Hand-over after the visit. The customer equips power-line, pipeline and site-security crews, and sells and services the aircraft under its own name. It wants an electric quadcopter with a gimbal camera, so that crews can inspect from the air without hiring a helicopter. It will take 120 a year. This is a premium product: reliability comes before price, but they will compare quotes.

**Flight**
- 37 minutes of hover on one battery.
- Full thrust at least 1.8 times the weight, for gusts.
- No more than 11 kg ready to fly.
- Rotors turning, it stays inside a 1.8 m circle.

**Transport**
- It goes into a vehicle box of 800 x 750 x 700 mm inside. Propellers may travel separately.

**Camera**
- Their zoom block: 50 wide, 60 high, 99 mm long over its feet, 250 g, 12 V, with four M2.5 threads in the back on 34 x 30 mm.
- It looks from straight down to 25 degrees above level, and 135 degrees to each side.
- The horizon stays level while the aircraft leans 40 degrees.
- At least 60 mm between the camera's housing and the ground.

**Radio**
- Their air unit: 76 x 56 x 17 mm, 12 V, four ports. Its four rod antennas, 13 x 276 mm with SMA plugs, must hang upright and at least 450 mm apart.

**Battery**
- Changed in the field in under a minute, with nothing but what is in a pocket. It must not work loose.
- Their chargers are for 44.4 V packs, 50.4 V when full.
- The housing round the cells is to be UL 94 V-0.

**Use**
- Light rain, wet grass and dust.
- It survives a 3 g landing on its two front feet alone.

Processes and suppliers are open.

The designer's answer:

## What hover, gusts and a nose-first landing ask

I budget 8.0 kg. Arm joints and motors may bring that to about 9.2 kg, so I work the loads at 9.2 kg.

- Hover: about 23 N a rotor.
- Full thrust: 47 N a rotor.
- 3 g on the front feet: 3 x 9.2 x 9.81 = 271 N, or 135 N a foot.

## Choices that set the layout

| Question | Chosen | Rejected, and why |
|---|---|---|
| Rotor size | 636 mm on a 1,000 mm diagonal | 450 mm: power at equal thrust rises by 636/450, and hover falls to about 27 minutes |
| Transport | Folding arms | Fixed arms: 810 x 804 mm without propellers, too big for the box. Plug-in arms: supply, signal and antenna contacts opened on every trip |
| Battery | Slides in from the front, under the frame | On top: canopy and satellite antenna in the way at each change |
| Camera axes | Pan, roll, tilt | Pan and tilt only: looking ahead, the horizon leans with the aircraft |
| Pan wiring | Leads twist in a hollow shaft, between stops | Slip ring: seven multi-core leads, for endless turning that nobody asks for |

## Rotors and energy

The propellers leave 707 - 636 = 71 mm between neighbouring tips. Each is driven directly by a flat outrunner of 150 rpm/V. At 9.0 kg, hover takes about 0.6 N m at 2,650 rpm: 0.6 x 277 x 4 = 665 W at the shafts, and about 830 W from the battery with losses and electronics.

The battery has 36 cells, twelve in series and three in parallel: 36 x 3.6 V x 5 Ah = 648 Wh. With 80% used, 518 / 830 gives 37 minutes at 9.0 kg, but at 9.25 kg hover takes 865 W and that charge lasts only 36. So the flight controller is set to call for landing at 15% left: 551 / 865 gives 38 minutes. Peak draw is 2,610 W, or 73 A at 36 V, under a 100 A fuse.

## An arm joint that a hand closes and a strap wrench tightens

Two arms fold beside the body, then two across its nose and tail. The pivots lean 8 degrees, which lifts the antennas past the legs.

Full thrust puts 47 N x 333 mm = 15.7 N m on the joint. The knuckle bears on the root at top and bottom only, about 20 mm from the axis, so some 775 N must hold it shut. A knurled M44 x 1.5 sleeve with a 45-degree cone gives about 770 N from 5 N m of hand torque, at a friction of 0.12. That has no margin at full thrust; the 1.8 times the weight that is asked for needs 670 N. A strap wrench round the knurl therefore tightens it to 10 N m, for about 1,540 N, twice what full thrust asks. Each aircraft comes with one, on a torque handle set to 10 N m, and no unfolded arm flies without it; notches and catch have to be tested at that torque. The thread is greased, and a sprung catch in thirty notches keeps the sleeve from backing off by more than one. But one notch is 0.05 mm of thread, enough to lose the whole pull, so whether friction keeps the sleeve tight under vibration has to be tested too. If it doesn't, the joint needs a spring washer that keeps up the pull over a notch.

The 30 x 28 mm carbon tube sees 22 MPa. In the frame, the arm's moment becomes about 81 N on each root screw, or 13 MPa of bearing in the 2 mm plates.

## A battery that a level pull releases

The battery hangs on two runners 82 mm above its underside, near the plug at 88 mm and the handle's hinge at 100 mm, so a pull hardly tips it. The folded handle's lobe stands in a keeper on the frame. A sprung stud locks the handle: a coin pushes it 1 mm and turns it 90 degrees. The aircraft's socket floats 0.8 mm and follows the plug by its two guide pins.

## Keeping the picture level

The camera sits in a 152 mm ball, set back to balance it. Three hollow-shaft motors drive directly; the one for pan is longer. Their plate hangs on eight rubber dampers, and four posts catch it if those let go.

| Axis | Needs | Has |
|---|---|---|
| Rotor | 0.6 N m hovering, 1.3 at full thrust | 0.7 rated, 1.3 at the 21 A limit |
| Tilt | 0.45 kg, 5 mm off centre: 0.02 N m, and as much to accelerate | 0.1 rated, 0.15 peak |
| Roll | Tilt motor, 74 g at 45 mm: 0.03 N m, and 0.04 to accelerate | the same |
| Pan | About 0.2 kg, 100 mm behind the axis, leaning 40 degrees: 0.13 N m, and 0.06 to accelerate | 0.16 rated, 0.23 peak |

The tilt motor is too weak for pan: when the aircraft leans square to the view, it holds 30 degrees for good and 40 only briefly. Pan therefore has a motor of the same diameter with a 14 mm stator instead of 8, which by length gives 0.1 x 14 / 8 = 0.175 N m. I buy it for at least 0.16 N m rated and 0.23 peak, a fifth over the need because weight and distance are estimates. It takes 6 mm more of the neck, about 30 g and up to 14 W. Accelerating means reaching 120 degrees a second in 0.1 s.

## Legs under a nose-first landing

Each front foot is 310 mm ahead of its leg, so 135 N gives 42 N m fore and aft. With the sideways bending at the lowest clamp, the 30 x 28 mm leg carries about 46 N m, or 71 MPa. The two cheeks of each bracket, 38 mm apart, take the 42 N m as 1,100 N each. Over two M3 screws that alone is 92 MPa of bearing in 2 mm laminate, the highest in any plate. The tee's nylon neck, 30 mm outside and 24 mm inside, sees 38 N m across it, or 24 MPa, about half of what PA12 stands; 18 N m of twist adds 6 MPa of shear. The notches at the leg screws' holes, in the spigot above the neck, have yet to be worked out. The 18 x 16 mm skid sees 135 N x 275 mm beside its tee, or 173 MPa.

## Materials and processes for 120 a year

No piece but the rubber foot repays a mould.

| Pieces | Material | Process, and what it asks |
|---|---|---|
| Frame plates, walls, tray, leg cheeks | Phenolic laminate, 2 mm | Routed; flat, rounded inside corners |
| Arm joints, motor mounts, bases and bells, pan arm, yoke | Aluminium 6061-T6 | Milled or turned; few set-ups, open pockets |
| Cradle, keeper, arm cover | Aluminium 5052-H32 | Laser-cut; the cradle is bent |
| Flux rings; motor shafts | Mild steel S235; stainless 420 | Turned; shafts hardened and ground |
| Canopy, rails, guides, ball shells, tees | PA12 | Sintered from powder; thin walls, no draft |
| Battery case, lid, front, cell holders | PC-ABS V0 | Filament-printed; flat faces on the bed |
| Cell plates | Copper, 0.4 mm | Punched and dimpled, laser-welded |
| Gaskets | Foam | Laser-cut |
| Feet | EPDM | Moulded |

I buy the carbon tubes, propellers, stators and magnets, speed controllers, cells, management board, gimbal motors, flight controller, dampers and bearings.

## Leads that bend and twist

Each arm carries a supply pair, a signal lead and a coaxial cable in one 8 mm sleeve. It is tied in the knuckle and slides in a bush in the root, so the loops in the frame give the length for folding. Gimbal leads pass 10 mm shafts. The yoke's cable ways are open at the side, so leads go in with their plugs on.

## Building and mending it

The power board and then the arms, built up beforehand, are screwed to the lower plate. End walls and upper plate follow, then the sides and legs. The gimbal is built from the ball outward and hung with its tray; canopy, antennas, propellers and battery come last. With the battery out and the canopy off, an arm comes away by eight screws, a cable tie and its plugs.

## Check against the brief

| Target | Verdict |
|---|---|
| 37 min hover | 38 min by calculation at 9.25 kg, with 85% of the charge used; 80% would give 36. Hover takes 830 x (9.25 / 9.0)^1.5 = 865 W, and 551 Wh last 38 min; to be tested, with full thrust at the end |
| Thrust 1.8 x weight | Met: 188 N / 90 N = 2.1 |
| 11 kg | Met: 8.0 kg budgeted, 9.2 at worst |
| 1.8 m circle | Met: 1,636 mm |
| Box 800 x 750 x 700 mm | Met: 706 x 638 x about 605 mm folded, propellers off |
| Camera block | Met: it lies within 60 mm of the ball's middle, inside a shell of 74.8 mm radius, bolts to the cradle by its own four M2.5 threads on 34 x 30 mm, and gets 12 V |
| View | Met: 90 down, 40 up for the 25 asked, 152 to each side for 135 |
| Level at 40 degrees of lean | Met by calculation: roll travels 45 degrees, pan needs 0.13 N m of its 0.16, and tilt goes 40 up, so the view ahead is level with the nose 40 degrees down; 30 up would leave it 10 below. The battery's handle then begins about 10 degrees above the middle of the picture, and the front propellers about 7 degrees off it; how much of the picture they fill has to be worked out from the camera's widest angle |
| 60 mm under the camera | Met: 77 mm |
| Air unit; antennas 450 mm apart | Met: the unit is on the upper plate, the rods 530 mm apart or more |
| Battery change under a minute; stays locked | To be tested |
| 44.4 V chargers | Met: twelve cells in series, 50.4 V full |
| UL 94 V-0 | V-0 material; to be tested at the 1.4 mm wall |
| Rain, wet grass, dust | To be tested; the frame's floor has open cooling holes, and the ball's pivots have only narrow gaps |
| 3 g on the front feet | To be tested, tees and cheek screws first |
| 120 a year, price | Not costed; pieces, bought parts and assembly have to be priced before an offer |

Weak spots that stay open, the first two until the buyer has answered on them:
- Taking the propellers off means sixteen screws.
- A leg crosses the picture when the camera looks square to the side, and an antenna when it looks level along an arm.
- The gimbal's first mode is estimated near 45 Hz, and hover at 9.25 kg turns the rotors at 45 Hz. Only the dampers stand between them, so this is the first thing to measure, and the pan arm or yoke must be stiffened to move the mode clear of hover speed.

The arm lock's tests at 10 N m hold up even test flights. The hover on 85% of the charge, what handle and propellers fill of the picture, the gimbal's first mode and the table's other open tests hold up the release to the buyer.

design.py (build123d, millimetres) builds the pieces and their assembly, and ends with product, the parts list, where each made piece names the folder of its shop programs. Part 1 of 5:

FILE: design.py
"""Surveillance quadcopter with folding arms, a slide-in battery and a three-axis ball camera."""
import math
from functools import cache

from build123d import *


CLEAR = {2: 2.4, 2.5: 2.9, 3: 3.4, 4: 4.5}  # clearance holes
PITCH = {2: 0.4, 2.5: 0.45, 3: 0.5, 4: 0.7, 5: 0.8, 6: 1}
PILOT = {2.2: 1.8, 2.9: 2.3}  # holes for thread-forming screws
SNUG = 3.2  # close clearance for M3 and 2.9 screws
SINK_D = 6.7  # head of ISO 10642 M3
WALL = 1.5  # printed shells
FOAM_T, FOAM_GAP = 3, 2  # foam seals and pads, free and fitted
GROMMETS = {12: (8, 16, 2), 30: (24, 37, 2.2), 35: (28, 42, 2.2)}  # for 2 mm panels, by hole: bore, flange, its thickness
TIE, TIE_HEAD, TIE_HOLE = (2.5, 1.1), 4.5, 3.4  # cable ties: width and thickness of the strap

# Centre frame: plates of routed phenolic laminate, braced as a closed box
ARM_Z, FRAME_H, PLATE = 490, 50, 2
FLOOR_Z, ROOF_Z = ARM_Z - FRAME_H / 2, ARM_Z + FRAME_H / 2
DECK_X, DECK_Y = 94, 168
END_WALL_Y, END_WALL_W = 164, 120  # inner face, width
TAB_X, TAB_W = 30, 16
NOSE_Y, NOSE_W, NOSE_ROOT_W = -243, 96, 116
POST_W, POST_T, POST_FOOT, POST_HOLE = 8, 5, 13, 9
POST_SCREWS = (9, 43)  # heights over the lower plate
POST_Y = 105
SIDE_Y, BAY_FRONT, BAY_REAR, BAY_Z, BAY_STEP = 127, -117, 35, 335, 420
SIDE_SLOT, SIDE_SLOTS = (18, 4), [(y, 351) for y in (-100, -52)]
TRAY_FRONT, TRAY_WINDOW, SIDE_WINDOW_X, TRAY_SIDE_WINDOW, DAMPER_WINDOW = -112, (70, 84), 55, 26, 36
RAIL_IN, RAIL_BAR, RAIL_TOP, RAIL_BOSS, RAIL_PLAY = 84, 347, 366, 8, 0.5
GUIDE_LOW, GUIDE_LIP, GUIDE_FLARE, GUIDE_LEAD = 421, 2, 3, 10  # the mouth opens 3 mm up and down over 10
GUIDE_SCREWS = [(y, 428) for y in (-100, -37, 27)]
RAIL_POCKETS = ((-115, -105), (-72, -60), (-22, -5), (23, 31))  # between its screws
RAIL_SCREWS = ((-100, 342), (-77, 342), (-55, 342), (-27, 342), (18, 342), (-37, 362))
HEEL_SCREWS = ((0, 342), (0, 362))  # through the leg mount into the rail
TRAY_SCREWS = [(x, y) for x in (-88, 88) for y in (-89, -41, 9)]
KEEPER_X, KEEPER_Y, KEEPER_T = 29, -202, 1.5
KEEPER_SET = 2  # its slots take up the battery's end play
KEEPER_SCREWS = [(-KEEPER_X, KEEPER_Y), (KEEPER_X, KEEPER_Y)]
LATCH_SLOT = (21, 17, -227.7)  # width, length, middle
FEED_Y, FEED_D, LOOM_AT, LOOM_D = 117, 35, (24, 148), 12  # grommets for the battery's leads, plug and all, and for the gimbal's loom
FLOOR_TIE, FLOOR_TIE_AT = (7.4, 5.8), (72, 72)  # ties hold each arm's supply pair before its plug
ROOF_HOLES = ((0, -55, 140, 54), (0, 42, 140, 28), (0, 139, 60, 22), (0, -119, 72, 54), (-54, 0, 44, 36), (54, 0, 44, 36), (0, 92, 44, 40))
FLOOR_HOLES = ((0, 10, 100, 64), (0, -85, 84, 70), (-38, 118, 20, 34), (38, 118, 20, 34))  # cooling air, in at the front and out at the rear

# Canopy
CANOPY_X, CANOPY_Y, CANOPY_CORNER = 99, 170, 157
CANOPY_LIP = 523
CANOPY_ARCH = ((99, 0), (94, 0.21), (84, 0.49), (70, 0.76), (56, 0.94))  # the shoulder: x, and the share of the rise
CANOPY_FLAT = 42  # half of the flat roof
CANOPY_ROWS = ((-171, 574), (-110, 574), (-50, 573), (10, 570), (60, 567), (100, 563), (130, 555), (155, 540), (170, 525))  # y, and the top
CANOPY_TOP, CANOPY_BROW, CANOPY_CHEEKS, CANOPY_R = 574, -107, {-1: 84, 1: 116}, 6
CANOPY_SEAT, GASKET_W = 521, 4
POCKET_R, POCKET_FLARE = 5.5, 13
PUCK_Y, PUCK_Z, PUCK_D, PUCK_H = 87, 565, 92, 10
PUCK_PCD, PUCK_SEAT_T, PUCK_WAY, PUCK_SEAL = 50, 2.5, 12, (62, 70)

# Arms: x runs outward from the root's face
MOTOR_XY, ARM_ANGLE, ARM_LEN = 353.5, 36.5, 344
TUBE_D, TUBE_WALL = 30, 1  # arms, legs and skids are roll-wrapped carbon tube
ROOT_FACE_W, ROOT_FACE_T, ROOT_W, ROOT_DEPTH = 52, 2.5, 37, 23
ROOT_POCKET, ROOT_RELIEF, ROOT_BORE, ROOT_WEB = (34, 40, 4.5), (14, 47, 4.5), 33, 3
ROOT_WAY, ROOT_WAY_Y, FOLD_BUSH, ARM_LOOM_D = 16, -5, (12.5, 18, 1), 8  # the sleeved leads slide in a bush: bore, flange, its thickness
ROOT_SCREWS = [(x, y) for x in (-8, -18) for y in (-11, 11)]
LOCK_D, LOCK_PITCH, LOCK_LEAD, JOINT_X = 44, 1.5, 1, 11  # M44 x 1.5 on the root's spigot, hard-anodised and greased
LOCK_RELIEF = (42, 0.5, 3)  # diameter, from, to
FOLDS = (100, 130)  # two arms come to lie beside the body, then two across its nose and tail
PIN_X, PIN_Y, FOLD_TILT = 23, 12.5, 8  # the leaning pivot lifts the antenna past the leg
PIVOT, PIVOT_PLAY, PIVOT_SET = (6, 16, 5, 7, 10, 2.5), 0.1, 1  # shoulder screw: diameter and length of shoulder, thread and head; room to tighten
DISC, DISC_SQUEEZE = (6.2, 12.5, 0.7, 0.3), 0.2  # DIN 2093 A 12.5: bore, outside, thickness, cone
FOLD_WASHER_T, THRUST_T, THRUST_TAB, STACK_BORE, STACK_OPEN = 1, 1.5, (4, 7), 12.7, 6.5  # the tab's slot: width and length
LUG_W, LUG_T, LUG_EDGE, LUG_SHORT, FORK_GAP = 16, 9, 1, 0.2, 10
KNUCKLE_D, KNUCKLE_HEAD, CONE_H, KNUCKLE_END, KNUCKLE_WAY, GROMMET_WAY = 41.5, 30, 3, 41, 16, 14
KNUCKLE_POCKET, FORK_END, BUTT_RELIEF = (35.5, 5, 29, 6.5), 20, (30, 0.3)  # diameter, flat side, floor, corners; height and depth
SPIGOT_D, SPIGOT_END, SPIGOT_BORE, SPIGOT_FLOOR, SPIGOT_RELIEF = 27.7, 66, 20, 34.5, (25, 38, 54)
SLEEVE_D, SLEEVE_L, SLEEVE_R, SLEEVE_NOSE = 49, 43, 3, (40, 8)
SLEEVE_GAP, SLEEVE_MOUTH, SLEEVE_THREAD, SLEEVE_RELIEF, SLEEVE_TRAVEL = 0.3, 44.5, (3.5, 11.5), (46.5, 28), 54
NOTCHES, NOTCH_W = 30, 2.5  # round the sleeve's mouth
LEAF_T, LEAF_BEND, LEAF_EDGE, LEAF_W, LEAF_FOOT, LEAF_WING = 0.5, 2, -1.6, 9, (8, 30), (8, 15, -22)  # the sleeve's catch
PAWL_ANGLE, PAWL_L, PAWL_X, LEAF_LIFT = 60, 4.3, (0.7, 1.5, 5.2), 8  # the pawl's back, and its front at the tip and the root; degrees to let go
CROSS_X, CROSS_HOLE = 60, 4.1
COLLAR_X, COLLAR_D, COLLAR_L, COLLAR_FOOT, COLLAR_R, COLLAR_SLIT = 234, 39, 32, -24.5, 8, 50
ANTENNA_D, ANTENNA_L, ANTENNA_NECK = 13, 276, (9, 2)
COAX_HOLE, COLLAR_WEB, JACK_Z, JACK_PCD = 5, 2.5, -21, 12.2
JACK_FLANGE, JACK_BARREL, JACK_FERRULE, SMA_PITCH = (16, 5.7, 1.6), (6.35, 7.9), (4.8, 8), 25.4 / 36  # SMA, 1/4-36 UNS

# Motor mount: origin on the rotor's axis, at the height of the tube
BOX_L, BOX_W, BOX_LOW, BOX_TOP, BOX_R, BOX_WALL, LID_T = 90, 57, -15, 11, 3.5, 1.2, 2
BOX_SCREWS = [(x, y) for x in (-41.5, 41.5) for y in (-25, 25)]
SOCKET_D, SOCKET_END, SOCKET_FLOOR, SOCKET_BORE = 33, -81, BOX_WALL - BOX_L / 2 - ROOT_WEB, 30.05
BAND_D, BAND_L, EAR_Y, EAR_H, SLIT, SLIT_END = 37, 11, 23.5, 20, 1.5, -55
BEAD_END = -49
EAR_SCREWS = [(SOCKET_END + BAND_L / 2, y) for y in (-19.5, 19.5)]
BOX_POST, BOX_THREAD, LEAD_IN = 6.5, 7, 0.5  # corner posts, thread length and the chamfer of a tube's seat
DRAIN_D, BOX_DRAINS = 3.4, [(x, y) for x in (-34, 34) for y in (-22, 22)]
KEY_X, KEY_HOLE = -52, 3.1  # a screw from below clocks the mount on its tube
TUBE_END = ARM_LEN + SOCKET_FLOOR
ESC, ESC_X, ESC_HOLES = (68, 25, 9), 3, ((-30, -8), (30, 8))
ESC_SCREWS = [(x + ESC_X, y) for x, y in ESC_HOLES]
BULLET, PHASE_SOCKETS = (3.5, 7, 5, 12), [(22, y, 8) for y in (-9.5, -4, 1.5)]  # 3.5 mm bullet plugs: pin and sleeve, across and long

# Lift motor 6810, 24 slots and 28 poles: z from the lid
MOTOR_Z = BOX_TOP + LID_T
MOTOR_D, RING_WALL, RING_FROM, RING_TO = 75, 0.8, 7, 32
RING_BACK = 1.7  # the ring's wall behind the magnets
BASE_D, BASE_BOSS_D, BASE_STEP, BASE_T, BASE_PCD = 70, 38, 4, 6, 32
BASE_VENTS = (10, 27, 12)  # count, radius, size; the first takes the phase leads
LID_WAY, PHASE_D, PHASE_PCD = BASE_VENTS[1:], 3, 3.7  # 16 AWG
STEM_D, STATOR_BORE, STEM_TOP, STEM_BORE = 24, 21, 28, 13
STATOR_SEAT, TOOTH_R, TOOTH_W, STATOR_HOLES = 20.96, 27, 2.8, (8, 15.8, 6.4)
STATOR_D, STATOR_Z, STATOR_H, SLOTS, POLES, AIR_GAP = 68, 14, 10, 24, 28, 0.5
SHAFT_D, BEARING_D, BEARING_SEAT, BEARING_W, BEARING_LOW = 8, 16, 15.99, 5, 4.5  # shielded bearing 688 in an M7 seat
BEARING_SLIP, WAVE = 16.02, (12.8, 15.6, 0.2, 0.9)  # the upper bearing slides on a wave washer: bore, outside, sheet, height
SHAFT_PRESS, WASHER_BORE, WASHER_T, WASHER_PILOT = 8.02, 4.1, 1.6, (7.95, 0.7)
SHAFT_HEAD, SHAFT_LOW, SHAFT_TOP, SHAFT_THREAD = 10, BEARING_LOW + 1, 56, 9
SHAFT_HOLLOW = (5, 36.5)  # drilled from the head: diameter, depth to the drill's point
SPACER_D, SPACER_BORE, SPACER_L = 10.4, 8.1, STEM_TOP - BEARING_LOW - 2 * BEARING_W
BELL_LEAD = 0.3
BELL_RIM, BELL_TOP, BELL_TOP_D, BELL_HUB_D, BELL_IN, BELL_SPIGOT, PROP_Z = 37, 43.5, 54, 30, STEM_TOP + SPACER_L, 2.5, 48
VENT_D, VENT_R = 8, (28.5, 31)  # slots: width, and the middles of their ends
VENT_ANGLES = [72 * group + 20 * k for group in range(5) for k in range(3)]
PROP_HUB_D, PROP_HUB_H, PROP_PCD, CAP_D, CAP_T = 36, 12, 20, 39, 3.5
BLADE = (  # radius, leading edge (across, up), trailing edge (across, up), thickness
    (10, 12, 1, -12, -1, 8), (22, 14, 3, -16, -3, 7), (40, 18, 7, -30, -12, 6), (65, 22, 9.5, -46, -21, 5.5),
    (95, 24, 9.5, -49, -23, 5), (135, 23, 9, -43, -20, 4.5), (200, 19, 7, -33, -12, 3.5), (265, 14, 6.5, -21, -6, 2.5),
    (302, 11, 7.5, -14, -1, 2), (318, 9, 8.5, -10, 3, 1.5))

# Landing gear: measured along the leg from the skid's axis, and outward from the leg's axis
SKID_X, SKID_Z, SKID_D, SKID_L, LEG_ANGLE = 336, 17, 18, 626, 25
LEG_FROM, LEG_TO = 42, 510
FOOT_Y, FOOT_R, FOOT_IN, FOOT_OUT = 310, 17, 11, 9
TEE_D, TEE_L, TEE_NECK, TEE_SCREW = 23, 70, 24, 48
TEE_SPIGOT, TEE_BORE, TEE_FLOOR, TEE_TAPER, SKID_SEAT = 28, 16, 13, (22, 8), 18.2
TEE_BOSS_D, TEE_BOSS = 8, (-12, 11)
CLAMP_AT, CLAMP_T, CLAMP_W, CLAMP_BOLT, CHEEK_GAP = (445, 480, 506), 6, 45, 19, 36
MOUNT_X, MOUNT_WEB, MOUNT_BOSS, MOUNT_LOW, MOUNT_TOP, CHEEK_LOW = DECK_X + PLATE, 3, 10, 336, 514, 381
MOUNT_BOSSES, CHEEK_SCREW_X = (386, 490), 102
MOUNT_BEAM, MOUNT_WINDOW, HEEL_W, HEEL_T = (CHEEK_LOW, 450), (391, 444), 14, 6.5
CLAMP_BORE, CLAMP_SLIT, MOUNT_THREAD = TUBE_D + 0.05, 2, 8
LEG_PIN, CAP_PLUG = (3, 35), 6  # a pin through the middle clamp sets the leg's length and the skid's heading

# Battery: x and y as the aircraft's, z from its underside
PACK_Z, PACK_H, PACK_W, PACK_FRONT, PACK_SEAM, PACK_REAR = 351, 105, 185, -181, -118, 69
CASE_W, CASE_WALL, CASE_FLOOR, CASE_R, CASE_FRONT_R = 172, 1.4, 1.8, 8, 4
CASE_STEP, LID_PLAY, LID_SEAL_W = 95.5, 0.3, 3.5  # the lid's skirt laps the rim, which presses into a gasket
FLOOR_RIB, CURB, CASE_DRAIN = 1.6, (12, 8.5), 3
RIB, RUNNER_Z, RUNNER_NOSE = (3, 2.5), 82, 8  # the runners lie near the handle's height
CELL_D, CELL_H, CELL_PITCH, CELL_Y, CELL_Z = 21.2, 70.2, 22.5, -7, 6  # 21700
CELLS = [((i - 2.5) * CELL_PITCH, CELL_Y + (j - 2.5) * CELL_PITCH) for i in range(6) for j in range(6)]
HOLDER_H, HOLDER_W, HOLDER_LIP, HOLDER_EYE, HOLDER_CORE, CELL_PLAY = 5, 138, 0.8, 14, 8, 0.3  # a lip covers the rim of each cell
STRIP_T, RUNG_W, SPINE_W, COMB_W, DIMPLE_D = 0.4, 10, 6, 14, 5  # the plates touch the cells with their dimples only
TAB_OUT, TAB_SIDE, TAB_INSERT, TAB_WASHER = 19, 14, (6, 8), (5.3, 10, 0.5)  # main terminals: M5, beside the cells
TERMINAL = (5.3, 9.5, 1.7, 18.25, 5.5, 3.8, 8)  # ring terminal: hole, palm, its thickness, reach; the barrel's outside, bore and length
SENSE_D, SENSE_WAY = 1, 2.4  # the lower plates' sense leads rise between the cells
SENSE_WAYS = [(i * CELL_PITCH, j * CELL_PITCH) for i in (-2, 0, 2) for j in (-2, 2)]
FUSE, FUSE_X, FUSE_EAR, FUSE_LIFT, FUSE_BAR, DIVIDER_T = (20, 54, 16), -43, 31, 8, 6, 2.5
PAD, PADS = (22, 5), [(x, CELL_Y + y) for x in (-48, 48) for y in (-65.5, 65.5)]
GLAND, GLAND_Z, MAIN_X, MAIN_D = (64, 6, 5), 87, 24, 5.5  # each half of the gland: width, height, thickness; the 10 AWG leads in it
LID_SCREWS, LID_SCREW_Z, LID_BOSS, STAND = (-108, -56, -4, 48), 98.6, 7, 7
FACE_SCREWS = [(x, z) for x in (-57, 57) for z in (26, 73)]
LOUVRES, LOUVRE_X, LOUVRE_W = [27 + 6 * k for k in range(9)], 38, 16
BAFFLE, BAFFLE_T = ((25, 51), 10, (18, 80)), 1.2  # a hood behind the louvres, open downward over a drain
HINGE_Y, HINGE_Z, HINGE_D, HINGE_W, LUG_OUT = -232, 100, 10, 46, 35
HANDLE_W, HANDLE_TOP, HANDLE_LOW, HANDLE_T, BUTTON_Z, BUTTON_D = 96, 87, 32, 10, 58, 14
BUTTON_H, COIN_SLOT, STUD_SEAT, CATCH_D, FRONT_SEAT = 3.5, (2, 1.5), 2, 23, 2.5
LOBE_W, LOBE_T, LOBE_H, HINGE_PIN, HINGE_PLAY, FRONT_RIB_X = 20, 8, 17.5, (3, 24), 0.5, 25
HINGE_WASHER, HINGE_SEAT = (3.2, 8, 1.5), 0.7  # rubber, squeezed 20%: the handle stays where it is set
HANGER_T, HANGER_SEAT, HANGER_SCREWS = 2, 3, ((-30, 96.5), (30, 96.5), (0, 76))  # the handle's bracket is screwed on from inside
STUD_D, STUD_L, STUD_PIN, STUD_PUSH = 5, 14, (2, 12), 1  # push-and-turn stud
STUD_SPRING = (0.8, 8, 6.3, 10.5)  # wire, outside, fitted and free length: 13 N
CATCH_T, CATCH_NOTCH, CATCH_RAMP = 6, 2.1, ((0, 3.1), (15, 3.1), (30, 3.1), (50, 2.3), (70, 1.5), (90, 0.7))  # angle and thickness
PLUG, PLUG_Z, PLUG_POLES, PLUG_SIGNALS, PLUG_GUIDES = (44, 14), 88, (-9, 9), (-2, 2), (-17.5, 17.5)
PLUG_BACK, PLUG_EAR, PLUG_EAR_T, SOCKET_EAR, SOCKET_EAR_T, SOCKET_FLOAT = 12, 27, 6, 29, 5.7, 0.8
SOCKET_SCREW, INSERT = (4, 6, 3, 7, 7, 3), (4, 6)  # shoulder screw, as the arm's pivot, and its heat-set insert
BMS, BMS_Z = (90, 10, 60), 50

# Electronics
BOARD, BOARD_R, BOARD_Y, BOARD_T, STANDOFF = (120, 100), 4, 10, 1.6, 8
BOARD_HOLES = [(x, y) for x in (-30, 30) for y in (-44, 44)]
BOARD_PLUGS = {"battery": (-12, 38.5), "motor": (50, 38), "flight": (0, -43), "radio": (52, 4), "gimbal": (52, -12)}
INLET, INLET_PINS, INLET_PIN = (21.8, 29, 11), 4, (3.6, 2.6)  # XT90PW: its body, and its pins' place and size
FEED_PLUG, FEED_POLES = (20, 9, 9, 18), 10.9  # XT90: the plug's section, nose and grip
FC_HOLES, FC_LIFT = [(x, y) for x in (-15.25, 15.25) for y in (-15.25, 15.25)], 10  # 30.5 mm stack
RADIO, RADIO_Y, RADIO_PORT_X, RADIO_PORT_Z, RADIO_FAN = (76, 56, 17), 92, 24, 7, (30, 7)
RADIO_HOLES = [(x, y) for x in (-32, 32) for y in (-22, 22)]
SOCKET_SCREWS, BRACKET_Y, BRACKET_W, BRACKET_T, BRACKET_DROP = [(x, 92) for x in (-SOCKET_EAR, SOCKET_EAR)], 82, 66, 4, 12

# Gimbal: origin at the ball's centre
BALL_Y, BALL_Z, BALL_R, WINDOW_D, WINDOW_Y = -37, 153, 76, 54, -67
DAMPER_PLATE, DAMPER_PLATE_Z, DAMPER_HOLE, DAMPER_H = (166, 156), 316, 9, 15
DAMPERS = [(x, y) for x in (-66, -22, 22, 66) for y in (-62, 60)]
DAMPER_LIP, GUARD_D, GUARD_L, GUARD_WASHER = 1.5, 6, 20, (3.2, 12, 1)
GUARDS = [(x, y) for x in (-44, 44) for y in (-51, 51)]  # posts through the tray catch the gimbal if its dampers let go
PAN_RANGE, ROLL_RANGE, TILT_RANGE = 155, 48, (-93, 43)  # from stop to stop; the controller keeps 3 degrees short of them
NECK_BAND, PAN_LUG, ROLL_STOP_R, TILT_STOP, TILT_GROOVE = (44, 121, 129), (13.6, 20.5), 24.5, (18, 30), (3.5, 5)  # the stops
NECK_D, NECK_LOW, NECK_WALL, NECK_TOP = 50, 117, 1.5, DAMPER_PLATE_Z - BALL_Z
HUB_D, HUB_LOW = 53, 88
NECK_ROOF, HUB_HOLE, RUN_GAP, SKIN, BOND = 3, 30, 1, 1.2, 0.1  # walls of the gimbal's arm and covers, and room for adhesive
GM_D, GM_H, GM_BASE_PCD, GM_ROTOR_PCD, GM_BORE = 42, 20, 32, 22, 10  # gimbal motor 3508
PAN_H = GM_H + 6  # the pan motor's stator is 14 long instead of 8
PAN_FACE, ROLL_FACE, DRUM = NECK_TOP - NECK_ROOF - PAN_H, 86, 54.5
CAN_D, CAN_END, CAN_SCREWS, ELBOW, ELBOW_LOW = 48, 122, (-20, 20), (104, 97, 9), 55  # elbow: y, z, radius
PAN_ARM_W, NOSE_LOW, NOSE_BORE, ARM_COVER_T, HUB_TAIL = 30, 100, 27.5, 1, 64
ROTOR_WALL, BASE_WALL, SHELL_SEAT = 4, 4, 3  # under the screws
GM_BEARINGS = (3, 11)
HOOD_IN, HOOD_OUT, HOOD_FRONT, HOOD_SIDE = 78.5, 85, 30, ((54, 8), (63.5, 48))  # its side edge: x, z
HOOD_NOTCH, HOOD_CHANNEL, HOOD_EAR, HOOD_THREAD, HOOD_SCREWS = 26, 5.5, (6, 2), 6, ((-30, 81.5), (30, 81.5))
CHEEK_IN, YOKE_T, YOKE_H, YOKE_HUB, YOKE_SLOT = DRUM + RUN_GAP, 5, 16, (30, 29, 6), 6  # hub: width, height, thickness
YOKE_FACETS, YOKE_BACK, YOKE_PAD = (26, 42), (38, 85.5), (-16, 20, 32)  # angles inside; angle and distance outside; front, rear, height
BARB, BARB_SEAT, FINGER_W, PRY_NOTCH = 0.5, (2, 0.8), 12, (5, 1.5)  # the cheek covers' snaps
CAMERA, CAMERA_FRONT, CAMERA_FEET, LENS_Y = (50, 88, 60), -45, (17, 15, 4), -48  # set back until the ball balances
GYRO, GYRO_PCD = (32, 5, 14), 18
CRADLE_T, CRADLE_H, CRADLE_FRONT, CRADLE_WEB, CRADLE_OUT = 2, 44, -16, CAMERA_FRONT + CAMERA[1] + CAMERA_FEET[2], CHEEK_IN - GM_H
CRADLE_NUT, IDLER_PCD, IDLER_D, IDLER_BORE, AXLE_PCD, AXLE_SEAT = 14, 30, 20, 14, 20, CHEEK_IN + YOKE_T
IDLER_FLANGE, AXLE_FLANGE, AXLE_FLOAT = (38, 2.5), (28, 2), 0.8
SHAFT_WAY, CLINCH_HOLE, DRIVER_HOLE = 13, 4.2, 5
SHELL_SCREWS, SHELL_GAP, SEAL_T = [(x, z) for x in (-34, 34) for z in (-52, 52)], 1, 1.5
DRIVER, DRIVER_Y = (50, 18, 11), 31
LEAD_PLUG, LOOM_PLUG = (7, 2.9, 3, 5), (10, 5, 4, 6)  # width, height, length in and out of the socket; the first passes the hollow shafts
CRADLE_TIE, CRADLE_TIE_Y = (4.6, 3.6), 26

UP, DOWN, MID = (Align.CENTER, Align.CENTER, Align.MIN), (Align.CENTER, Align.CENTER, Align.MAX), Align.CENTER
X, Y, Z = Vector(1, 0, 0), Vector(0, 1, 0), Vector(0, 0, 1)


def polar(r, angle):
    return r * math.cos(math.radians(angle)), r * math.sin(math.radians(angle))


def circle_of(pcd, count=4, start=45):
    return [polar(pcd / 2, start + 360 * k / count) for k in range(count)]


def facing(point, way=Z):
    """A place at point whose z axis looks along way."""
    return Location(Plane(origin=point, z_dir=way))


def level(points, z, way=Z):
    return [facing((x, y, z), way) for x, y in points]


def bore(places, d, depth):
    """Holes that go in from each place, against its z axis."""
    with Locations(*places):
        Cylinder(d / 2, depth, align=DOWN, mode=Mode.SUBTRACT)


def boss(places, d, height):
    with Locations(*places):
        Cylinder(d / 2, height, align=UP)


def tap(places, d, depth):
    """Blind threads, drilled three pitches deeper."""
    bore(places, d, depth)
    bore(places, d - PITCH[d], depth + 3 * PITCH[d])


def sink(places, depth):
    """Holes for countersunk M3 screws."""
    bore(places, CLEAR[3], depth)
    with Locations(*places):
        Cone(CLEAR[3] / 2, SINK_D / 2, (SINK_D - CLEAR[3]) / 2, align=DOWN, mode=Mode.SUBTRACT)


def block(xs, ys, zs, mode=Mode.ADD):
    with Locations((sum(xs) / 2, sum(ys) / 2, sum(zs) / 2)):
        Box(abs(xs[1] - xs[0]), abs(ys[1] - ys[0]), abs(zs[1] - zs[0]), mode=mode)


def outline(points, plane=Plane.XY):
    """A sketch through corners (u, v), or (u, v, radius) where they are rounded."""
    with BuildSketch(plane) as sketch:
        with BuildLine():
            Polyline(*[p[:2] for p in points], close=True)
        make_face()
        for u, v, radius in (p for p in points if len(p) == 3):
            fillet(sketch.vertices().sort_by_distance((u, v, 0))[0], radius)
    return sketch.sketch


def both_sides(points):
    """An outline's right half, followed by its mirror image."""
    return [*points, *((-p[0], *p[1:]) for p in reversed(points))]


def turned(points, axis=Axis.Z, mode=Mode.ADD):
    """A body of revolution through (radius, place along the axis)."""
    along = axis.direction
    revolve(outline(points, Plane(origin=(0, 0, 0), x_dir=Y if along == X else X, z_dir=(Y if along == X else X).cross(along))), axis, mode=mode)


def sector(place, radii, heights, middle, arc, mode=Mode.ADD):
    """A piece of a ring about the place's z axis, centred on an angle."""
    plane = Plane(place * Rot(0, 0, middle - arc / 2) * Rot(90, 0, 0))
    (inner, outer), (low, high) = radii, heights
    revolve(outline([(inner, low), (outer, low), (outer, high), (inner, high)], plane), Axis(place.position, Plane(place).z_dir), arc, mode=mode)


def lead_in(places, d):
    """Chamfers the mouths of bores that go in from each place."""
    with Locations(*places):
        Cone(d / 2, d / 2 + LEAD_IN, LEAD_IN, align=DOWN, mode=Mode.SUBTRACT)


def leg_point(along, out=0):
    """x and z of a point beside the right leg."""
    s, c = math.sin(math.radians(LEG_ANGLE)), math.cos(math.radians(LEG_ANGLE))
    return SKID_X - along * s + out * c, SKID_Z + along * c + out * s


ROOT_X, ROOT_Y = (MOTOR_XY - v for v in polar(ARM_LEN, ARM_ANGLE))
CORNER = Vector(ROOT_X, ROOT_Y).dot(Vector(*polar(1, ARM_ANGLE)))  # the frame's corner faces, from its middle
QUARTERS = ((1, -1), (1, 1), (-1, 1), (-1, -1))  # front right, rear right, rear left, front left
ARMS = [Location((i * ROOT_X, j * ROOT_Y, ARM_Z), (0, 0, math.degrees(math.atan2(j * polar(1, ARM_ANGLE)[1], i * polar(1, ARM_ANGLE)[0])))) for i,
        j in QUARTERS]
POSTS = [*(Location((0, j * END_WALL_Y, FLOOR_Z), (0, 0, -90 * j)) for j in (-1, 1)),
         *(Location((i * DECK_X, y, FLOOR_Z), (0, 0, 90 + 90 * i)) for y in (0, -POST_Y, POST_Y) for i in (1, -1))]
POST_HOLES = [tuple((p * Pos(POST_HOLE, 0)).position)[:2] for p in POSTS]  # the first four take the canopy's screws
ROOT_HOLES = [tuple((a * Pos(*p)).position)[:2] for a in ARMS for p in ROOT_SCREWS]
FLOOR_TIES = [(i * FLOOR_TIE_AT[0], BOARD_Y + j * FLOOR_TIE_AT[1]) for i, j in QUARTERS]


def octagon(x, y, corner, radius=None):
    """The frame's plan: a rectangle with its corners cut square to the arms."""
    c, s = polar(1, ARM_ANGLE)
    a, b = (corner - y * s) / c, (corner - x * c) / s
    return both_sides([(*p, radius) if radius else p for p in ((a, -y), (x, -b), (x, b), (a, y))])


# ---------------------------------------------------------------- centre frame
def deck_holes():
    with BuildSketch() as holes:
        with Locations(*ROOT_HOLES, *POST_HOLES):
            Circle(CLEAR[3] / 2)
        with GridLocations(2 * TAB_X, 2 * END_WALL_Y + PLATE, 2, 2):
            SlotCenterToCenter(TAB_W, PLATE + 0.2)
    return holes.sketch


def make_lower_plate():
    deck = octagon(DECK_X, DECK_Y, CORNER)[:4]
    with BuildPart() as plate:
        extrude(outline(both_sides([(NOSE_W / 2, NOSE_Y, 8), (NOSE_ROOT_W / 2, -DECK_Y, 3.5), *deck])), PLATE, dir=Z)
        extrude(deck_holes(), PLATE, mode=Mode.SUBTRACT)
        with BuildSketch():
            with Locations(*((x, y + BOARD_Y) for x, y in BOARD_HOLES), *SOCKET_SCREWS, *KEEPER_SCREWS):
                Circle(CLEAR[3] / 2)
            with Locations(*FLOOR_TIES), GridLocations(FLOOR_TIE[0] + TIE[1], 0, 2, 1):
                Circle(TIE_HOLE / 2)
            for place, d in (((0, FEED_Y), FEED_D), (LOOM_AT, LOOM_D)):
                with Locations(place):
                    Circle(d / 2)
            for x, y, length, width in FLOOR_HOLES:
                with Locations((x, y)):
                    RectangleRounded(length, width, 8)
            with Locations((0, LATCH_SLOT[2])):
                RectangleRounded(LATCH_SLOT[0] + 4, LATCH_SLOT[1] + 2, 2)
        extrude(amount=PLATE, mode=Mode.SUBTRACT)
    return plate.part


def make_upper_plate():
    with BuildPart() as plate:
        extrude(outline(octagon(DECK_X, DECK_Y, CORNER)), PLATE, dir=Z)
        extrude(deck_holes(), PLATE, mode=Mode.SUBTRACT)
        with BuildSketch():
            with Locations(*FC_HOLES, *((x, y + RADIO_Y) for x, y in RADIO_HOLES)):
                Circle(CLEAR[3] / 2)
            for x, y, length, width in ROOF_HOLES:
                with Locations((x, y)):
                    RectangleRounded(length, width, 6)
        extrude(amount=PLATE, mode=Mode.SUBTRACT)
    return plate.part


def make_end_wall():
    """Lies flat; y is its height over the lower plate."""
    with BuildPart() as wall:
        with BuildSketch():
            with Locations((0, FRAME_H / 2)):
                Rectangle(END_WALL_W, FRAME_H)
                with GridLocations(2 * TAB_X, 0, 2, 1):
                    Rectangle(TAB_W - 0.4, FRAME_H + 2 * PLATE - 0.4)
                with GridLocations(2 * TAB_X, FRAME_H, 2, 2), GridLocations(TAB_W + 2, 0, 2, 1):
                    Circle(1.2, mode=Mode.SUBTRACT)  # reliefs beside the tabs
            with Locations(*((0, z) for z in POST_SCREWS)):
                Circle(CLEAR[3] / 2, mode=Mode.SUBTRACT)
        extrude(amount=PLATE)
    return wall.part


def make_side_plate():
    """Wall of the frame and cheek of the battery bay in one. Lies flat; x and y are the aircraft's y and z."""
    top, low = ROOF_Z + PLATE, FLOOR_Z - PLATE
    with BuildPart() as plate:
        extrude(outline([(-SIDE_Y, top), (-SIDE_Y, low), (BAY_FRONT, low, 3.5), (BAY_FRONT, BAY_Z, 6), (BAY_REAR, BAY_Z, 6),
                         (BAY_REAR, BAY_STEP, 10), (BAY_REAR + 40, low, 10), (SIDE_Y, low), (SIDE_Y, top)]), PLATE, dir=Z)
        with BuildSketch():
            with Locations(*((y, FLOOR_Z + z) for y in (-POST_Y, 0, POST_Y) for z in POST_SCREWS), *RAIL_SCREWS, *GUIDE_SCREWS, *HEEL_SCREWS):
                Circle(CLEAR[3] / 2)
            with Locations(*SIDE_SLOTS):
                SlotOverall(*SIDE_SLOT)
        extrude(amount=PLATE, mode=Mode.SUBTRACT)
    return plate.part


def make_post():
    """Its back lies on the wall at x = 0."""
    with BuildPart() as post:
        extrude(outline([(0, 0), (POST_FOOT, 0), (POST_FOOT, POST_T), (POST_T, POST_T, 3.5), (POST_T, FRAME_H - POST_T, 3.5),
                         (POST_FOOT, FRAME_H - POST_T), (POST_FOOT, FRAME_H), (0, FRAME_H)], Plane.XZ), POST_W / 2, both=True)
        bore([facing((POST_HOLE, 0, FRAME_H))], 3, FRAME_H)
        bore([facing((0, 0, z), -X) for z in POST_SCREWS], 3, POST_FOOT)
    return post.part


def make_latch_keeper():
    with BuildPart() as keeper:
        extrude(outline(both_sides([(LATCH_SLOT[0], NOSE_Y + 1, 4), (KEEPER_X + 7, KEEPER_Y - 4, 4), (KEEPER_X + 7, KEEPER_Y + 6, 4)])), KEEPER_T,
                dir=Z)
        with BuildSketch():
            with Locations(*KEEPER_SCREWS):
                SlotCenterToCenter(KEEPER_SET, CLEAR[3], rotation=90)
            with Locations((0, LATCH_SLOT[2])):
                RectangleRounded(LATCH_SLOT[0] + 2, LATCH_SLOT[1], 1)
        extrude(amount=KEEPER_T, mode=Mode.SUBTRACT)
    return keeper.part


def guide_outline(grow):
    """The groove for the battery's runner, seen from the side."""
    floor, roof = PACK_Z + RUNNER_Z - grow, PACK_Z + RUNNER_Z + RIB[1] + RAIL_PLAY + grow
    return outline([(PACK_SEAM, floor - GUIDE_FLARE), (PACK_SEAM + GUIDE_LEAD, floor), (BAY_REAR - 2, floor), (BAY_REAR - 2, roof),
                    (PACK_SEAM + GUIDE_LEAD, roof), (PACK_SEAM, roof + GUIDE_FLARE)], Plane.YZ.offset(CASE_W / 2 + RAIL_PLAY))


def guide(side):
    """The battery hangs in it, at the height of its handle."""
    face = CASE_W / 2 + RAIL_PLAY
    with BuildPart() as part:
        extrude(guide_outline(GUIDE_LIP), DECK_X - face, dir=X)
        block((face, DECK_X), (PACK_SEAM, BAY_REAR - 2), (GUIDE_LOW, PACK_Z + RUNNER_Z))
        extrude(guide_outline(0), RIB[0], dir=X, mode=Mode.SUBTRACT)
        bore([facing((DECK_X, y, z), X) for y, z in GUIDE_SCREWS], PILOT[2.9], 10)
        if side < 0:
            mirror(about=Plane.YZ, mode=Mode.REPLACE)
    return part.part


def make_right_guide():
    return guide(1)


def make_left_guide():
    return guide(-1)


def rail(side):
    """A bar along the side plate's lower edge, which carries the tray."""
    with BuildPart() as part:
        block((RAIL_IN, DECK_X), (PACK_SEAM, BAY_REAR - 2), (BAY_Z, RAIL_BAR))
        for ys in RAIL_POCKETS:
            block((RAIL_IN, DECK_X - WALL), ys, (BAY_Z + WALL, RAIL_BAR - WALL), Mode.SUBTRACT)
        for y, _ in (RAIL_SCREWS[-1], HEEL_SCREWS[-1]):
            block((CASE_W / 2 + RAIL_PLAY, DECK_X), (y - RAIL_BOSS / 2, y + RAIL_BOSS / 2), (RAIL_BAR, RAIL_TOP))
        bore([facing((DECK_X, y, z), X) for y, z in (*RAIL_SCREWS, *HEEL_SCREWS)], PILOT[2.9], 10)
        bore(level([p for p in TRAY_SCREWS if p[0] > 0], BAY_Z, -Z), PILOT[2.9], 10)
        if side < 0:
            mirror(about=Plane.YZ, mode=Mode.REPLACE)
    return part.part


def make_right_rail():
    return rail(1)


def make_left_rail():
    return rail(-1)


def make_tray():
    with BuildPart() as tray:
        with BuildSketch():
            with Locations((0, (TRAY_FRONT + BAY_REAR) / 2)):
                RectangleRounded(2 * DECK_X, BAY_REAR - TRAY_FRONT, 4)
            with Locations(*TRAY_SCREWS):
                Circle(CLEAR[3] / 2, mode=Mode.SUBTRACT)
            with Locations((0, BALL_Y)):
                RectangleRounded(*TRAY_WINDOW, 8, mode=Mode.SUBTRACT)
                with Locations(*DAMPERS, *GUARDS):
                    Circle(DAMPER_HOLE / 2, mode=Mode.SUBTRACT)
                with GridLocations(2 * SIDE_WINDOW_X, 0, 2, 1):
                    RectangleRounded(TRAY_SIDE_WINDOW, TRAY_WINDOW[1], 8, mode=Mode.SUBTRACT)
        extrude(amount=PLATE)
    return tray.part


SOCKET_SEATS = [facing((x, BRACKET_Y, PACK_Z + PLUG_Z), -Y) for x in (-SOCKET_EAR, SOCKET_EAR)]


def make_socket_bracket():
    """Hangs under the lower plate and carries the battery's socket, which floats on two shoulder screws and follows the plug."""
    top, z, back = FLOOR_Z - PLATE, PACK_Z + PLUG_Z, BRACKET_Y + BRACKET_T
    with BuildPart() as bracket:
        block((-BRACKET_W / 2, BRACKET_W / 2), (BRACKET_Y, back), (z - BRACKET_DROP, top))
        for x, y in SOCKET_SCREWS:
            gusset = [(BRACKET_Y, z - BRACKET_DROP), (back, z - BRACKET_DROP), (y + 5, top - BRACKET_DROP), (y + 5, top), (BRACKET_Y, top)]
            extrude(outline(gusset, Plane.YZ.offset(x)), BRACKET_T, both=True)
        with Locations((0, BRACKET_Y, z)):
            Box(PLUG[0] + 2 * SOCKET_FLOAT, 2 * BRACKET_T, PLUG[1] + 2 * SOCKET_FLOAT, mode=Mode.SUBTRACT)
        bore(SOCKET_SEATS, *INSERT)
        bore(SOCKET_SEATS, CLEAR[3], 12)
        bore(level(SOCKET_SCREWS, top), PILOT[2.9], 10)
    return bracket.part


# ---------------------------------------------------------------- canopy
def canopy_section(y, top, inset):
    """A flat roof, blended into two arched shoulders, on an upright skirt."""
    narrow, high = (CANOPY_X - inset) / CANOPY_X, top - 1.2 * inset
    arch = [(x * narrow, CANOPY_LIP - inset + share * (high - CANOPY_LIP + inset)) for x, share in CANOPY_ARCH]
    with BuildSketch(Plane.XZ.offset(-y)) as section:
        with BuildLine():
            for i in (-1, 1):
                shoulder = Spline(*((i * x, z) for x, z in arch))
                Spline(shoulder @ 1, (i * CANOPY_FLAT * narrow, high), tangents=(shoulder % 1, (-i, 0)))
            Line((-CANOPY_FLAT * narrow, high), (CANOPY_FLAT * narrow, high))
            x, z = arch[0]
            Polyline((-x, z), (-x, ROOF_Z - 2 * inset), (x, ROOF_Z - 2 * inset), (x, z))
        make_face()
    return section.sketch


@cache
def canopy_body(inset):
    """An arched roof that falls to the tail, with a flat brow and cut corners."""
    low, lip, end, high = ROOF_Z - 10, CANOPY_LIP - inset / 2, CANOPY_Y - inset, CANOPY_TOP + 4
    with BuildPart() as body:
        loft([canopy_section(y - inset * (y > 0) * y / CANOPY_Y, top, inset) for y, top in CANOPY_ROWS])
        with BuildSketch(Plane.YZ):
            with BuildLine():
                Polyline((CANOPY_BROW + 1.6 * inset, high), (-end - 20, high), (-end - 20, low), (-end, low), (-end, lip))
                SagittaArc((-end, lip), (CANOPY_BROW + 1.6 * inset, high), 3)
            make_face()
        extrude(amount=CANOPY_X + 1, both=True, mode=Mode.SUBTRACT)
        for i, j in QUARTERS:
            way = Vector(i * polar(1, ARM_ANGLE)[0], j * polar(1, ARM_ANGLE)[1])
            edge, brow = CANOPY_CORNER - inset, CANOPY_CHEEKS[j] - inset * 1.5
            with BuildSketch(Plane(origin=(0, 0, 0), x_dir=way, z_dir=way.cross(Z))):
                with BuildLine():
                    Polyline((brow, high), (edge + 60, high), (edge + 60, low), (edge, low), (edge, lip + 1))
                    SagittaArc((edge, lip + 1), (brow, high), -4)
                make_face()
            extrude(amount=CANOPY_Y, both=True, mode=Mode.SUBTRACT)
        if not inset:
            fillet([e for e in body.edges() if e.center().Z > CANOPY_LIP + 3 and e.bounding_box().max.Y < -60], CANOPY_R)
    return body.part


def pockets(grow):
    """The flaring recesses for the canopy's four screws."""
    with BuildSketch(Plane.XY.offset(CANOPY_SEAT - grow)) as sketch:
        for post in POSTS[:4]:
            with Locations(Pos(0, 0, -FLOOR_Z) * post * Pos(POST_HOLE, 0)):
                Circle(POCKET_R + grow)
                flare = POCKET_FLARE if post in POSTS[:2] else POCKET_R + 1
                Polygon((0, -POCKET_R - grow), (0, POCKET_R + grow), (-18, flare + grow), (-18, -flare - grow), align=None)
    return sketch.sketch


def make_canopy():
    ledge, seat = ROOF_Z + PLATE + FOAM_GAP, [facing((0, PUCK_Y, PUCK_Z))]
    with BuildPart() as room:
        add(canopy_body(WALL))
        extrude(pockets(WALL), 60, mode=Mode.SUBTRACT)
        with BuildSketch(Plane.XY.offset(ledge)):  # flange for the gasket
            Rectangle(2 * CANOPY_X, 2 * CANOPY_Y)
            Polygon(*octagon(DECK_X - GASKET_W - 0.7, DECK_Y - GASKET_W - 0.7, CORNER - GASKET_W - 0.7), align=None, mode=Mode.SUBTRACT)
        extrude(amount=1.5, mode=Mode.SUBTRACT)
        with Locations((0, PUCK_Y, PUCK_Z - PUCK_SEAT_T)):
            Cylinder(PUCK_D / 2 + 2, 20, align=UP, mode=Mode.SUBTRACT)
    with BuildPart() as canopy:
        add(canopy_body(0))
        with Locations(*seat):
            Cylinder(PUCK_D / 2 - 3, 22, align=DOWN)
            Cylinder(PUCK_D / 2 + 0.3, 10, align=UP, mode=Mode.SUBTRACT)
        add(room.part, mode=Mode.SUBTRACT)
        bore([facing((0, PUCK_Y, PUCK_Z - PUCK_SEAT_T))], PUCK_D - 6 - 2 * WALL, 22)
        for grow, depth, mode in ((2, FOAM_GAP + WALL, Mode.ADD), (0.5, FOAM_GAP, Mode.SUBTRACT)):  # groove for the antenna's seal
            with BuildSketch(Plane(seat[0])):
                Circle(PUCK_SEAL[1] / 2 + grow)
                Circle(PUCK_SEAL[0] / 2 - grow, mode=Mode.SUBTRACT)
            extrude(amount=-depth, mode=mode)
        boss(level(POST_HOLES[:4], ROOF_Z + PLATE), 8, CANOPY_SEAT - ROOF_Z - PLATE)
        extrude(pockets(0), 60, mode=Mode.SUBTRACT)
        bore(level(POST_HOLES[:4], CANOPY_SEAT), CLEAR[3], 6)
        bore(level([(x, y + PUCK_Y) for x, y in circle_of(PUCK_PCD)], PUCK_Z), CLEAR[3], PUCK_SEAT_T)
        bore(seat, PUCK_WAY, PUCK_SEAT_T)
    return canopy.part


def make_canopy_gasket():
    with BuildPart() as gasket:
        extrude(outline(octagon(DECK_X - 0.5, DECK_Y - 0.5, CORNER - 0.5, 5)), FOAM_T, dir=Z)
        extrude(outline(octagon(DECK_X - 0.5 - GASKET_W, DECK_Y - 0.5 - GASKET_W, CORNER - 0.5 - GASKET_W, 2)), FOAM_T, dir=Z, mode=Mode.SUBTRACT)
    return gasket.part


def make_puck_gasket():
    with BuildPart() as gasket:
        with BuildSketch():
            Circle(PUCK_SEAL[1] / 2)
            Circle(PUCK_SEAL[0] / 2, mode=Mode.SUBTRACT)
        extrude(amount=FOAM_T)
    return gasket.part


def make_satellite_antenna():
    with BuildPart() as puck:
        turned([(0, 0), (PUCK_D / 2, 0), (PUCK_D / 2, PUCK_H - 3.5, 3), (PUCK_D / 2 - 16, PUCK_H, 30), (0, PUCK_H)])
        bore(level(circle_of(PUCK_PCD), 0, -Z), 3, 6)
    return puck.part


# ---------------------------------------------------------------- arms
LEAN = Rot(FOLD_TILT, 0, 0)
WASHER_SEAT, DISC_SEAM = -LUG_T / 2 - FOLD_WASHER_T, LUG_T / 2 + THRUST_T + 2 * DISC[2] + DISC[3] - DISC_SQUEEZE  # the two pairs meet rim to rim
PIVOT_Z = 2 * DISC_SEAM - LUG_T / 2 - THRUST_T - PIVOT[1]  # the end of the screw's shoulder
LEAF_Z, LEAF_SCREWS = -FRAME_H / 2 - PLATE, ROOT_SCREWS[2:]


def make_arm_root():
    r, (groove, start, end), nose = LOCK_D / 2, LOCK_RELIEF, PIN_X - LUG_SHORT
    with BuildPart() as lug:  # the leads wrap round it as the arm folds
        with BuildSketch():
            with Locations((nose, PIN_Y)):
                Circle(LUG_W / 2)
                Rectangle(nose - JOINT_X, LUG_W, align=(Align.MAX, MID))
        extrude(amount=LUG_T / 2, both=True)
        chamfer([e for e in lug.faces().filter_by(Plane.XY).edges() if e.center().X > JOINT_X + 1], LUG_EDGE)
    with BuildPart() as root:
        block((-ROOT_FACE_T, 0), (-ROOT_FACE_W / 2, ROOT_FACE_W / 2), (-FRAME_H / 2, FRAME_H / 2))
        block((-ROOT_DEPTH, -ROOT_FACE_T), (-ROOT_W / 2, ROOT_W / 2), (-FRAME_H / 2, FRAME_H / 2))
        turned([(0, 0), (r, 0), (r, start), (groove / 2, start), (groove / 2, end), (r, end), (r, JOINT_X - LOCK_LEAD), (r - LOCK_LEAD, JOINT_X),
                (0, JOINT_X)], Axis.X)
        add(LEAN * lug.part)
        with BuildSketch(Plane.YZ.offset(-ROOT_DEPTH)):
            RectangleRounded(*ROOT_POCKET)
            RectangleRounded(*ROOT_RELIEF)
        extrude(amount=ROOT_DEPTH - ROOT_FACE_T, mode=Mode.SUBTRACT)
        bore([facing((-ROOT_FACE_T, 0, 0), -X)], ROOT_BORE, ROOT_FACE_T + JOINT_X - ROOT_WEB)
        bore([facing((JOINT_X, ROOT_WAY_Y, 0), X)], ROOT_WAY, ROOT_WEB)
        bore([LEAN * Pos(PIN_X, PIN_Y, LUG_T)], PIVOT[0] + PIVOT_PLAY, 2 * LUG_T)
        bore(level(ROOT_SCREWS, FRAME_H / 2), 3, FRAME_H)
    return root.part


def make_fold_bush():
    """Bell-mouthed at both ends. z from the root's spigot, outward."""
    (way, flange, thick), seat, end = FOLD_BUSH, ROOT_WAY / 2 - 0.1, -ROOT_WEB - 1
    with BuildPart() as bush:
        turned([(way / 2, thick, 2), (flange / 2, thick), (flange / 2, 0), (seat, 0), (seat, end), (way / 2, end, 1)])
    return bush.part

def thrust_outline(play):
    """The thrust washer, whose tab keeps it and the springs from turning in the knuckle."""
    wide, long = THRUST_TAB
    with BuildSketch() as sketch:
        Circle(STACK_BORE / 2 - play)
        with Locations((-long / 2, 0)):
            SlotCenterToCenter(long, wide - 2 * play)
    return sketch.sketch


def knuckle(fold):
    """Open, it butts on the root at top and bottom only, where the sleeve's pull has most leverage; folded, the floor of its fork lies on the
    flank of the root's lug. The washers and springs of the pivot drop into its bore from above."""
    r, ear, cone, (wide, side, floor, corner) = KNUCKLE_D / 2, PIN_X - JOINT_X, KNUCKLE_HEAD + CONE_H, KNUCKLE_POCKET
    web, (relief, start, end), (band, deep) = SPIGOT_FLOOR - ROOT_WEB, SPIGOT_RELIEF, BUTT_RELIEF
    with BuildPart() as part:
        turned([(KNUCKLE_WAY / 2, JOINT_X), (r - LEAD_IN, JOINT_X), (r, JOINT_X + LEAD_IN), (r, KNUCKLE_HEAD), (r - CONE_H, cone), (TUBE_D / 2, cone),
                (TUBE_D / 2, KNUCKLE_END), (SPIGOT_D / 2, KNUCKLE_END), (SPIGOT_D / 2, SPIGOT_END - 1), (SPIGOT_D / 2 - 1, SPIGOT_END),
                (SPIGOT_BORE / 2 + 1, SPIGOT_END), (SPIGOT_BORE / 2, SPIGOT_END - 1), (SPIGOT_BORE / 2, end), (relief / 2, end), (relief / 2, start),
                (SPIGOT_BORE / 2, start), (SPIGOT_BORE / 2, SPIGOT_FLOOR), (GROMMET_WAY / 2, SPIGOT_FLOOR), (GROMMET_WAY / 2, web),
                (KNUCKLE_WAY / 2, web)], Axis.X)
        with BuildSketch(Plane.YZ.offset(JOINT_X)) as pocket:  # room for the leads to bend
            Circle(wide / 2)
            with Locations((side, 0)):
                Rectangle(wide, wide, align=(Align.MIN, MID), mode=Mode.SUBTRACT)
            fillet(pocket.vertices().group_by(Axis.X)[-1], corner)
        extrude(amount=floor - JOINT_X, mode=Mode.SUBTRACT)
        block((JOINT_X, JOINT_X + deep), (-r, r), (-band / 2, band / 2), Mode.SUBTRACT)
        with Locations(Location((PIN_X, PIN_Y, 0), (0, 0, 90 - fold)) * Pos(LUG_W / 2, 0, 0)):
            Box(KNUCKLE_D, 2 * FORK_END, FORK_GAP, align=(Align.MAX, MID, MID), mode=Mode.SUBTRACT)
        with BuildSketch():  # the ears are round about the pivot
            with Locations((JOINT_X, PIN_Y)):
                Rectangle(ear, ear, align=(Align.MIN, Align.MIN))
            with Locations((PIN_X, PIN_Y)):
                Circle(ear, mode=Mode.SUBTRACT)
        extrude(amount=r, both=True, mode=Mode.SUBTRACT)
        extrude(Pos(PIN_X, PIN_Y, 0) * thrust_outline(0), r, mode=Mode.SUBTRACT)
        block((PIN_X - STACK_BORE / 2, PIN_X + STACK_BORE / 2), (PIN_Y, r), (STACK_OPEN, r), Mode.SUBTRACT)  # no feather edge where the bore breaks out
        bore([Pos(PIN_X, PIN_Y, 0)], STACK_BORE, -WASHER_SEAT)
        bore([Pos(PIN_X, PIN_Y, 0)], PIVOT[0] + PIVOT_PLAY, PIVOT_SET - PIVOT_Z)
        bore([Pos(PIN_X, PIN_Y, 0)], PIVOT[2], r)
        bore([LEAN.inverse() * facing((CROSS_X, r, 0), Y)], 4, KNUCKLE_D)
    return part.part


def make_thrust_washer():
    with BuildPart() as washer:
        extrude(thrust_outline(PIVOT_PLAY + 0.05), THRUST_T)
        bore([facing((0, 0, THRUST_T))], PIVOT[0] + 0.3, THRUST_T)
    return washer.part


def make_knuckle():
    return knuckle(FOLDS[0])


def make_cross_knuckle():
    return knuckle(FOLDS[1])


def make_lock_sleeve():
    """A knurled union nut: its cone centres the knuckle and draws it onto the root's face. 
    A strap wrench tightens it to 10 N m, for twice the pull needed at full thrust, and a catch in the notches round its mouth keeps it from
    backing off by more than one."""
    r, mouth, thread, core, throat = SLEEVE_D / 2, SLEEVE_MOUTH / 2, LOCK_D / 2, (LOCK_D - LOCK_PITCH) / 2, KNUCKLE_D / 2 - CONE_H
    (start, end), (relief, relief_end), (nose, deep), cone = SLEEVE_THREAD, SLEEVE_RELIEF, SLEEVE_NOSE, KNUCKLE_HEAD + CONE_H
    with BuildPart() as sleeve:
        turned([(mouth, SLEEVE_GAP + LEAD_IN), (mouth + LEAD_IN, SLEEVE_GAP), (r - 0.3, SLEEVE_GAP), (r, SLEEVE_GAP + 0.3), (r, SLEEVE_L, SLEEVE_R),
                (nose / 2 + LEAD_IN, SLEEVE_L), (nose / 2, SLEEVE_L - LEAD_IN), (nose / 2, SLEEVE_L - deep), (throat, SLEEVE_L - deep), (throat, cone),
                (core, cone - core + throat), (core, relief_end), (relief / 2, relief_end), (relief / 2, end), (thread, end), (thread, start),
                (mouth, start)], Axis.X)
        with BuildSketch(Plane.YZ):
            with PolarLocations(r, NOTCHES, -90):
                Rectangle(SLEEVE_D - core * 2, NOTCH_W)
        extrude(amount=start, mode=Mode.SUBTRACT)
    return sleeve.part


def leaf_outline():
    """The catch without its pawl: a foot under the root's two inner screws, a blade, and a wing for the thumb."""
    (foot, span), (near, far, reach), x, side = LEAF_FOOT, LEAF_WING, LEAF_SCREWS[0][0], LEAF_EDGE + LEAF_W
    with BuildSketch() as sketch:
        add(outline([(x - foot / 2, -span / 2, 3), (x + foot / 2, -span / 2, 3), (x + foot / 2, LEAF_EDGE, 2), (near, LEAF_EDGE, 1), (near, reach, 3),
                     (far, reach, 3), (far, side, 3), (x + foot / 2, side, 2), (x + foot / 2, span / 2, 3), (x - foot / 2, span / 2, 3)]))
        with Locations(*LEAF_SCREWS):
            Circle(SNUG / 2, mode=Mode.SUBTRACT)
    return sketch.sketch


def make_sleeve_catch():
    """A leaf under the lower plate. Its pawl clicks over the sleeve's notches as that is tightened and stands against them the other way, until a
    thumb on the wing presses it out. z from the plate."""
    back, tip, root = PAWL_X
    bend = Pos(0, LEAF_EDGE, LEAF_BEND)
    with BuildPart() as catch:
        extrude(leaf_outline(), LEAF_T, dir=-Z)
        sector(bend * Location(Plane.YZ), (LEAF_BEND, LEAF_BEND + LEAF_T), (back, root), -90 - PAWL_ANGLE / 2, PAWL_ANGLE)
        pawl = Plane(bend * Rot(-PAWL_ANGLE, 0, 0) * Pos(0, 0, -LEAF_BEND))
        extrude(outline([(back, 0), (back, -PAWL_L), (tip, -PAWL_L), (root, 0)], pawl), LEAF_T, dir=-pawl.z_dir)
    return catch.part


def tube(d, start, end):
    turned([(d / 2 - TUBE_WALL, start), (d / 2, start), (d / 2, end), (d / 2 - TUBE_WALL, end)], Axis.X)


def make_arm_tube():
    with BuildPart() as arm:
        tube(TUBE_D, KNUCKLE_END, TUBE_END)
        bore([facing((CROSS_X, TUBE_D / 2, 0), Y)], CROSS_HOLE, TUBE_D)
        bore([facing((COLLAR_X, 0, -TUBE_D / 2), -Z)], COAX_HOLE, 3)
        bore([facing((ARM_LEN + KEY_X, 0, -TUBE_D / 2), -Z)], KEY_HOLE, 3)
    return arm.part


COLLAR_SCREW = Rot(COLLAR_SLIT, 0, 0) * facing((0, 3.5, -TUBE_D / 2 - 4.5), Y)
JACK_HOLES = circle_of(JACK_PCD, 2, 0)
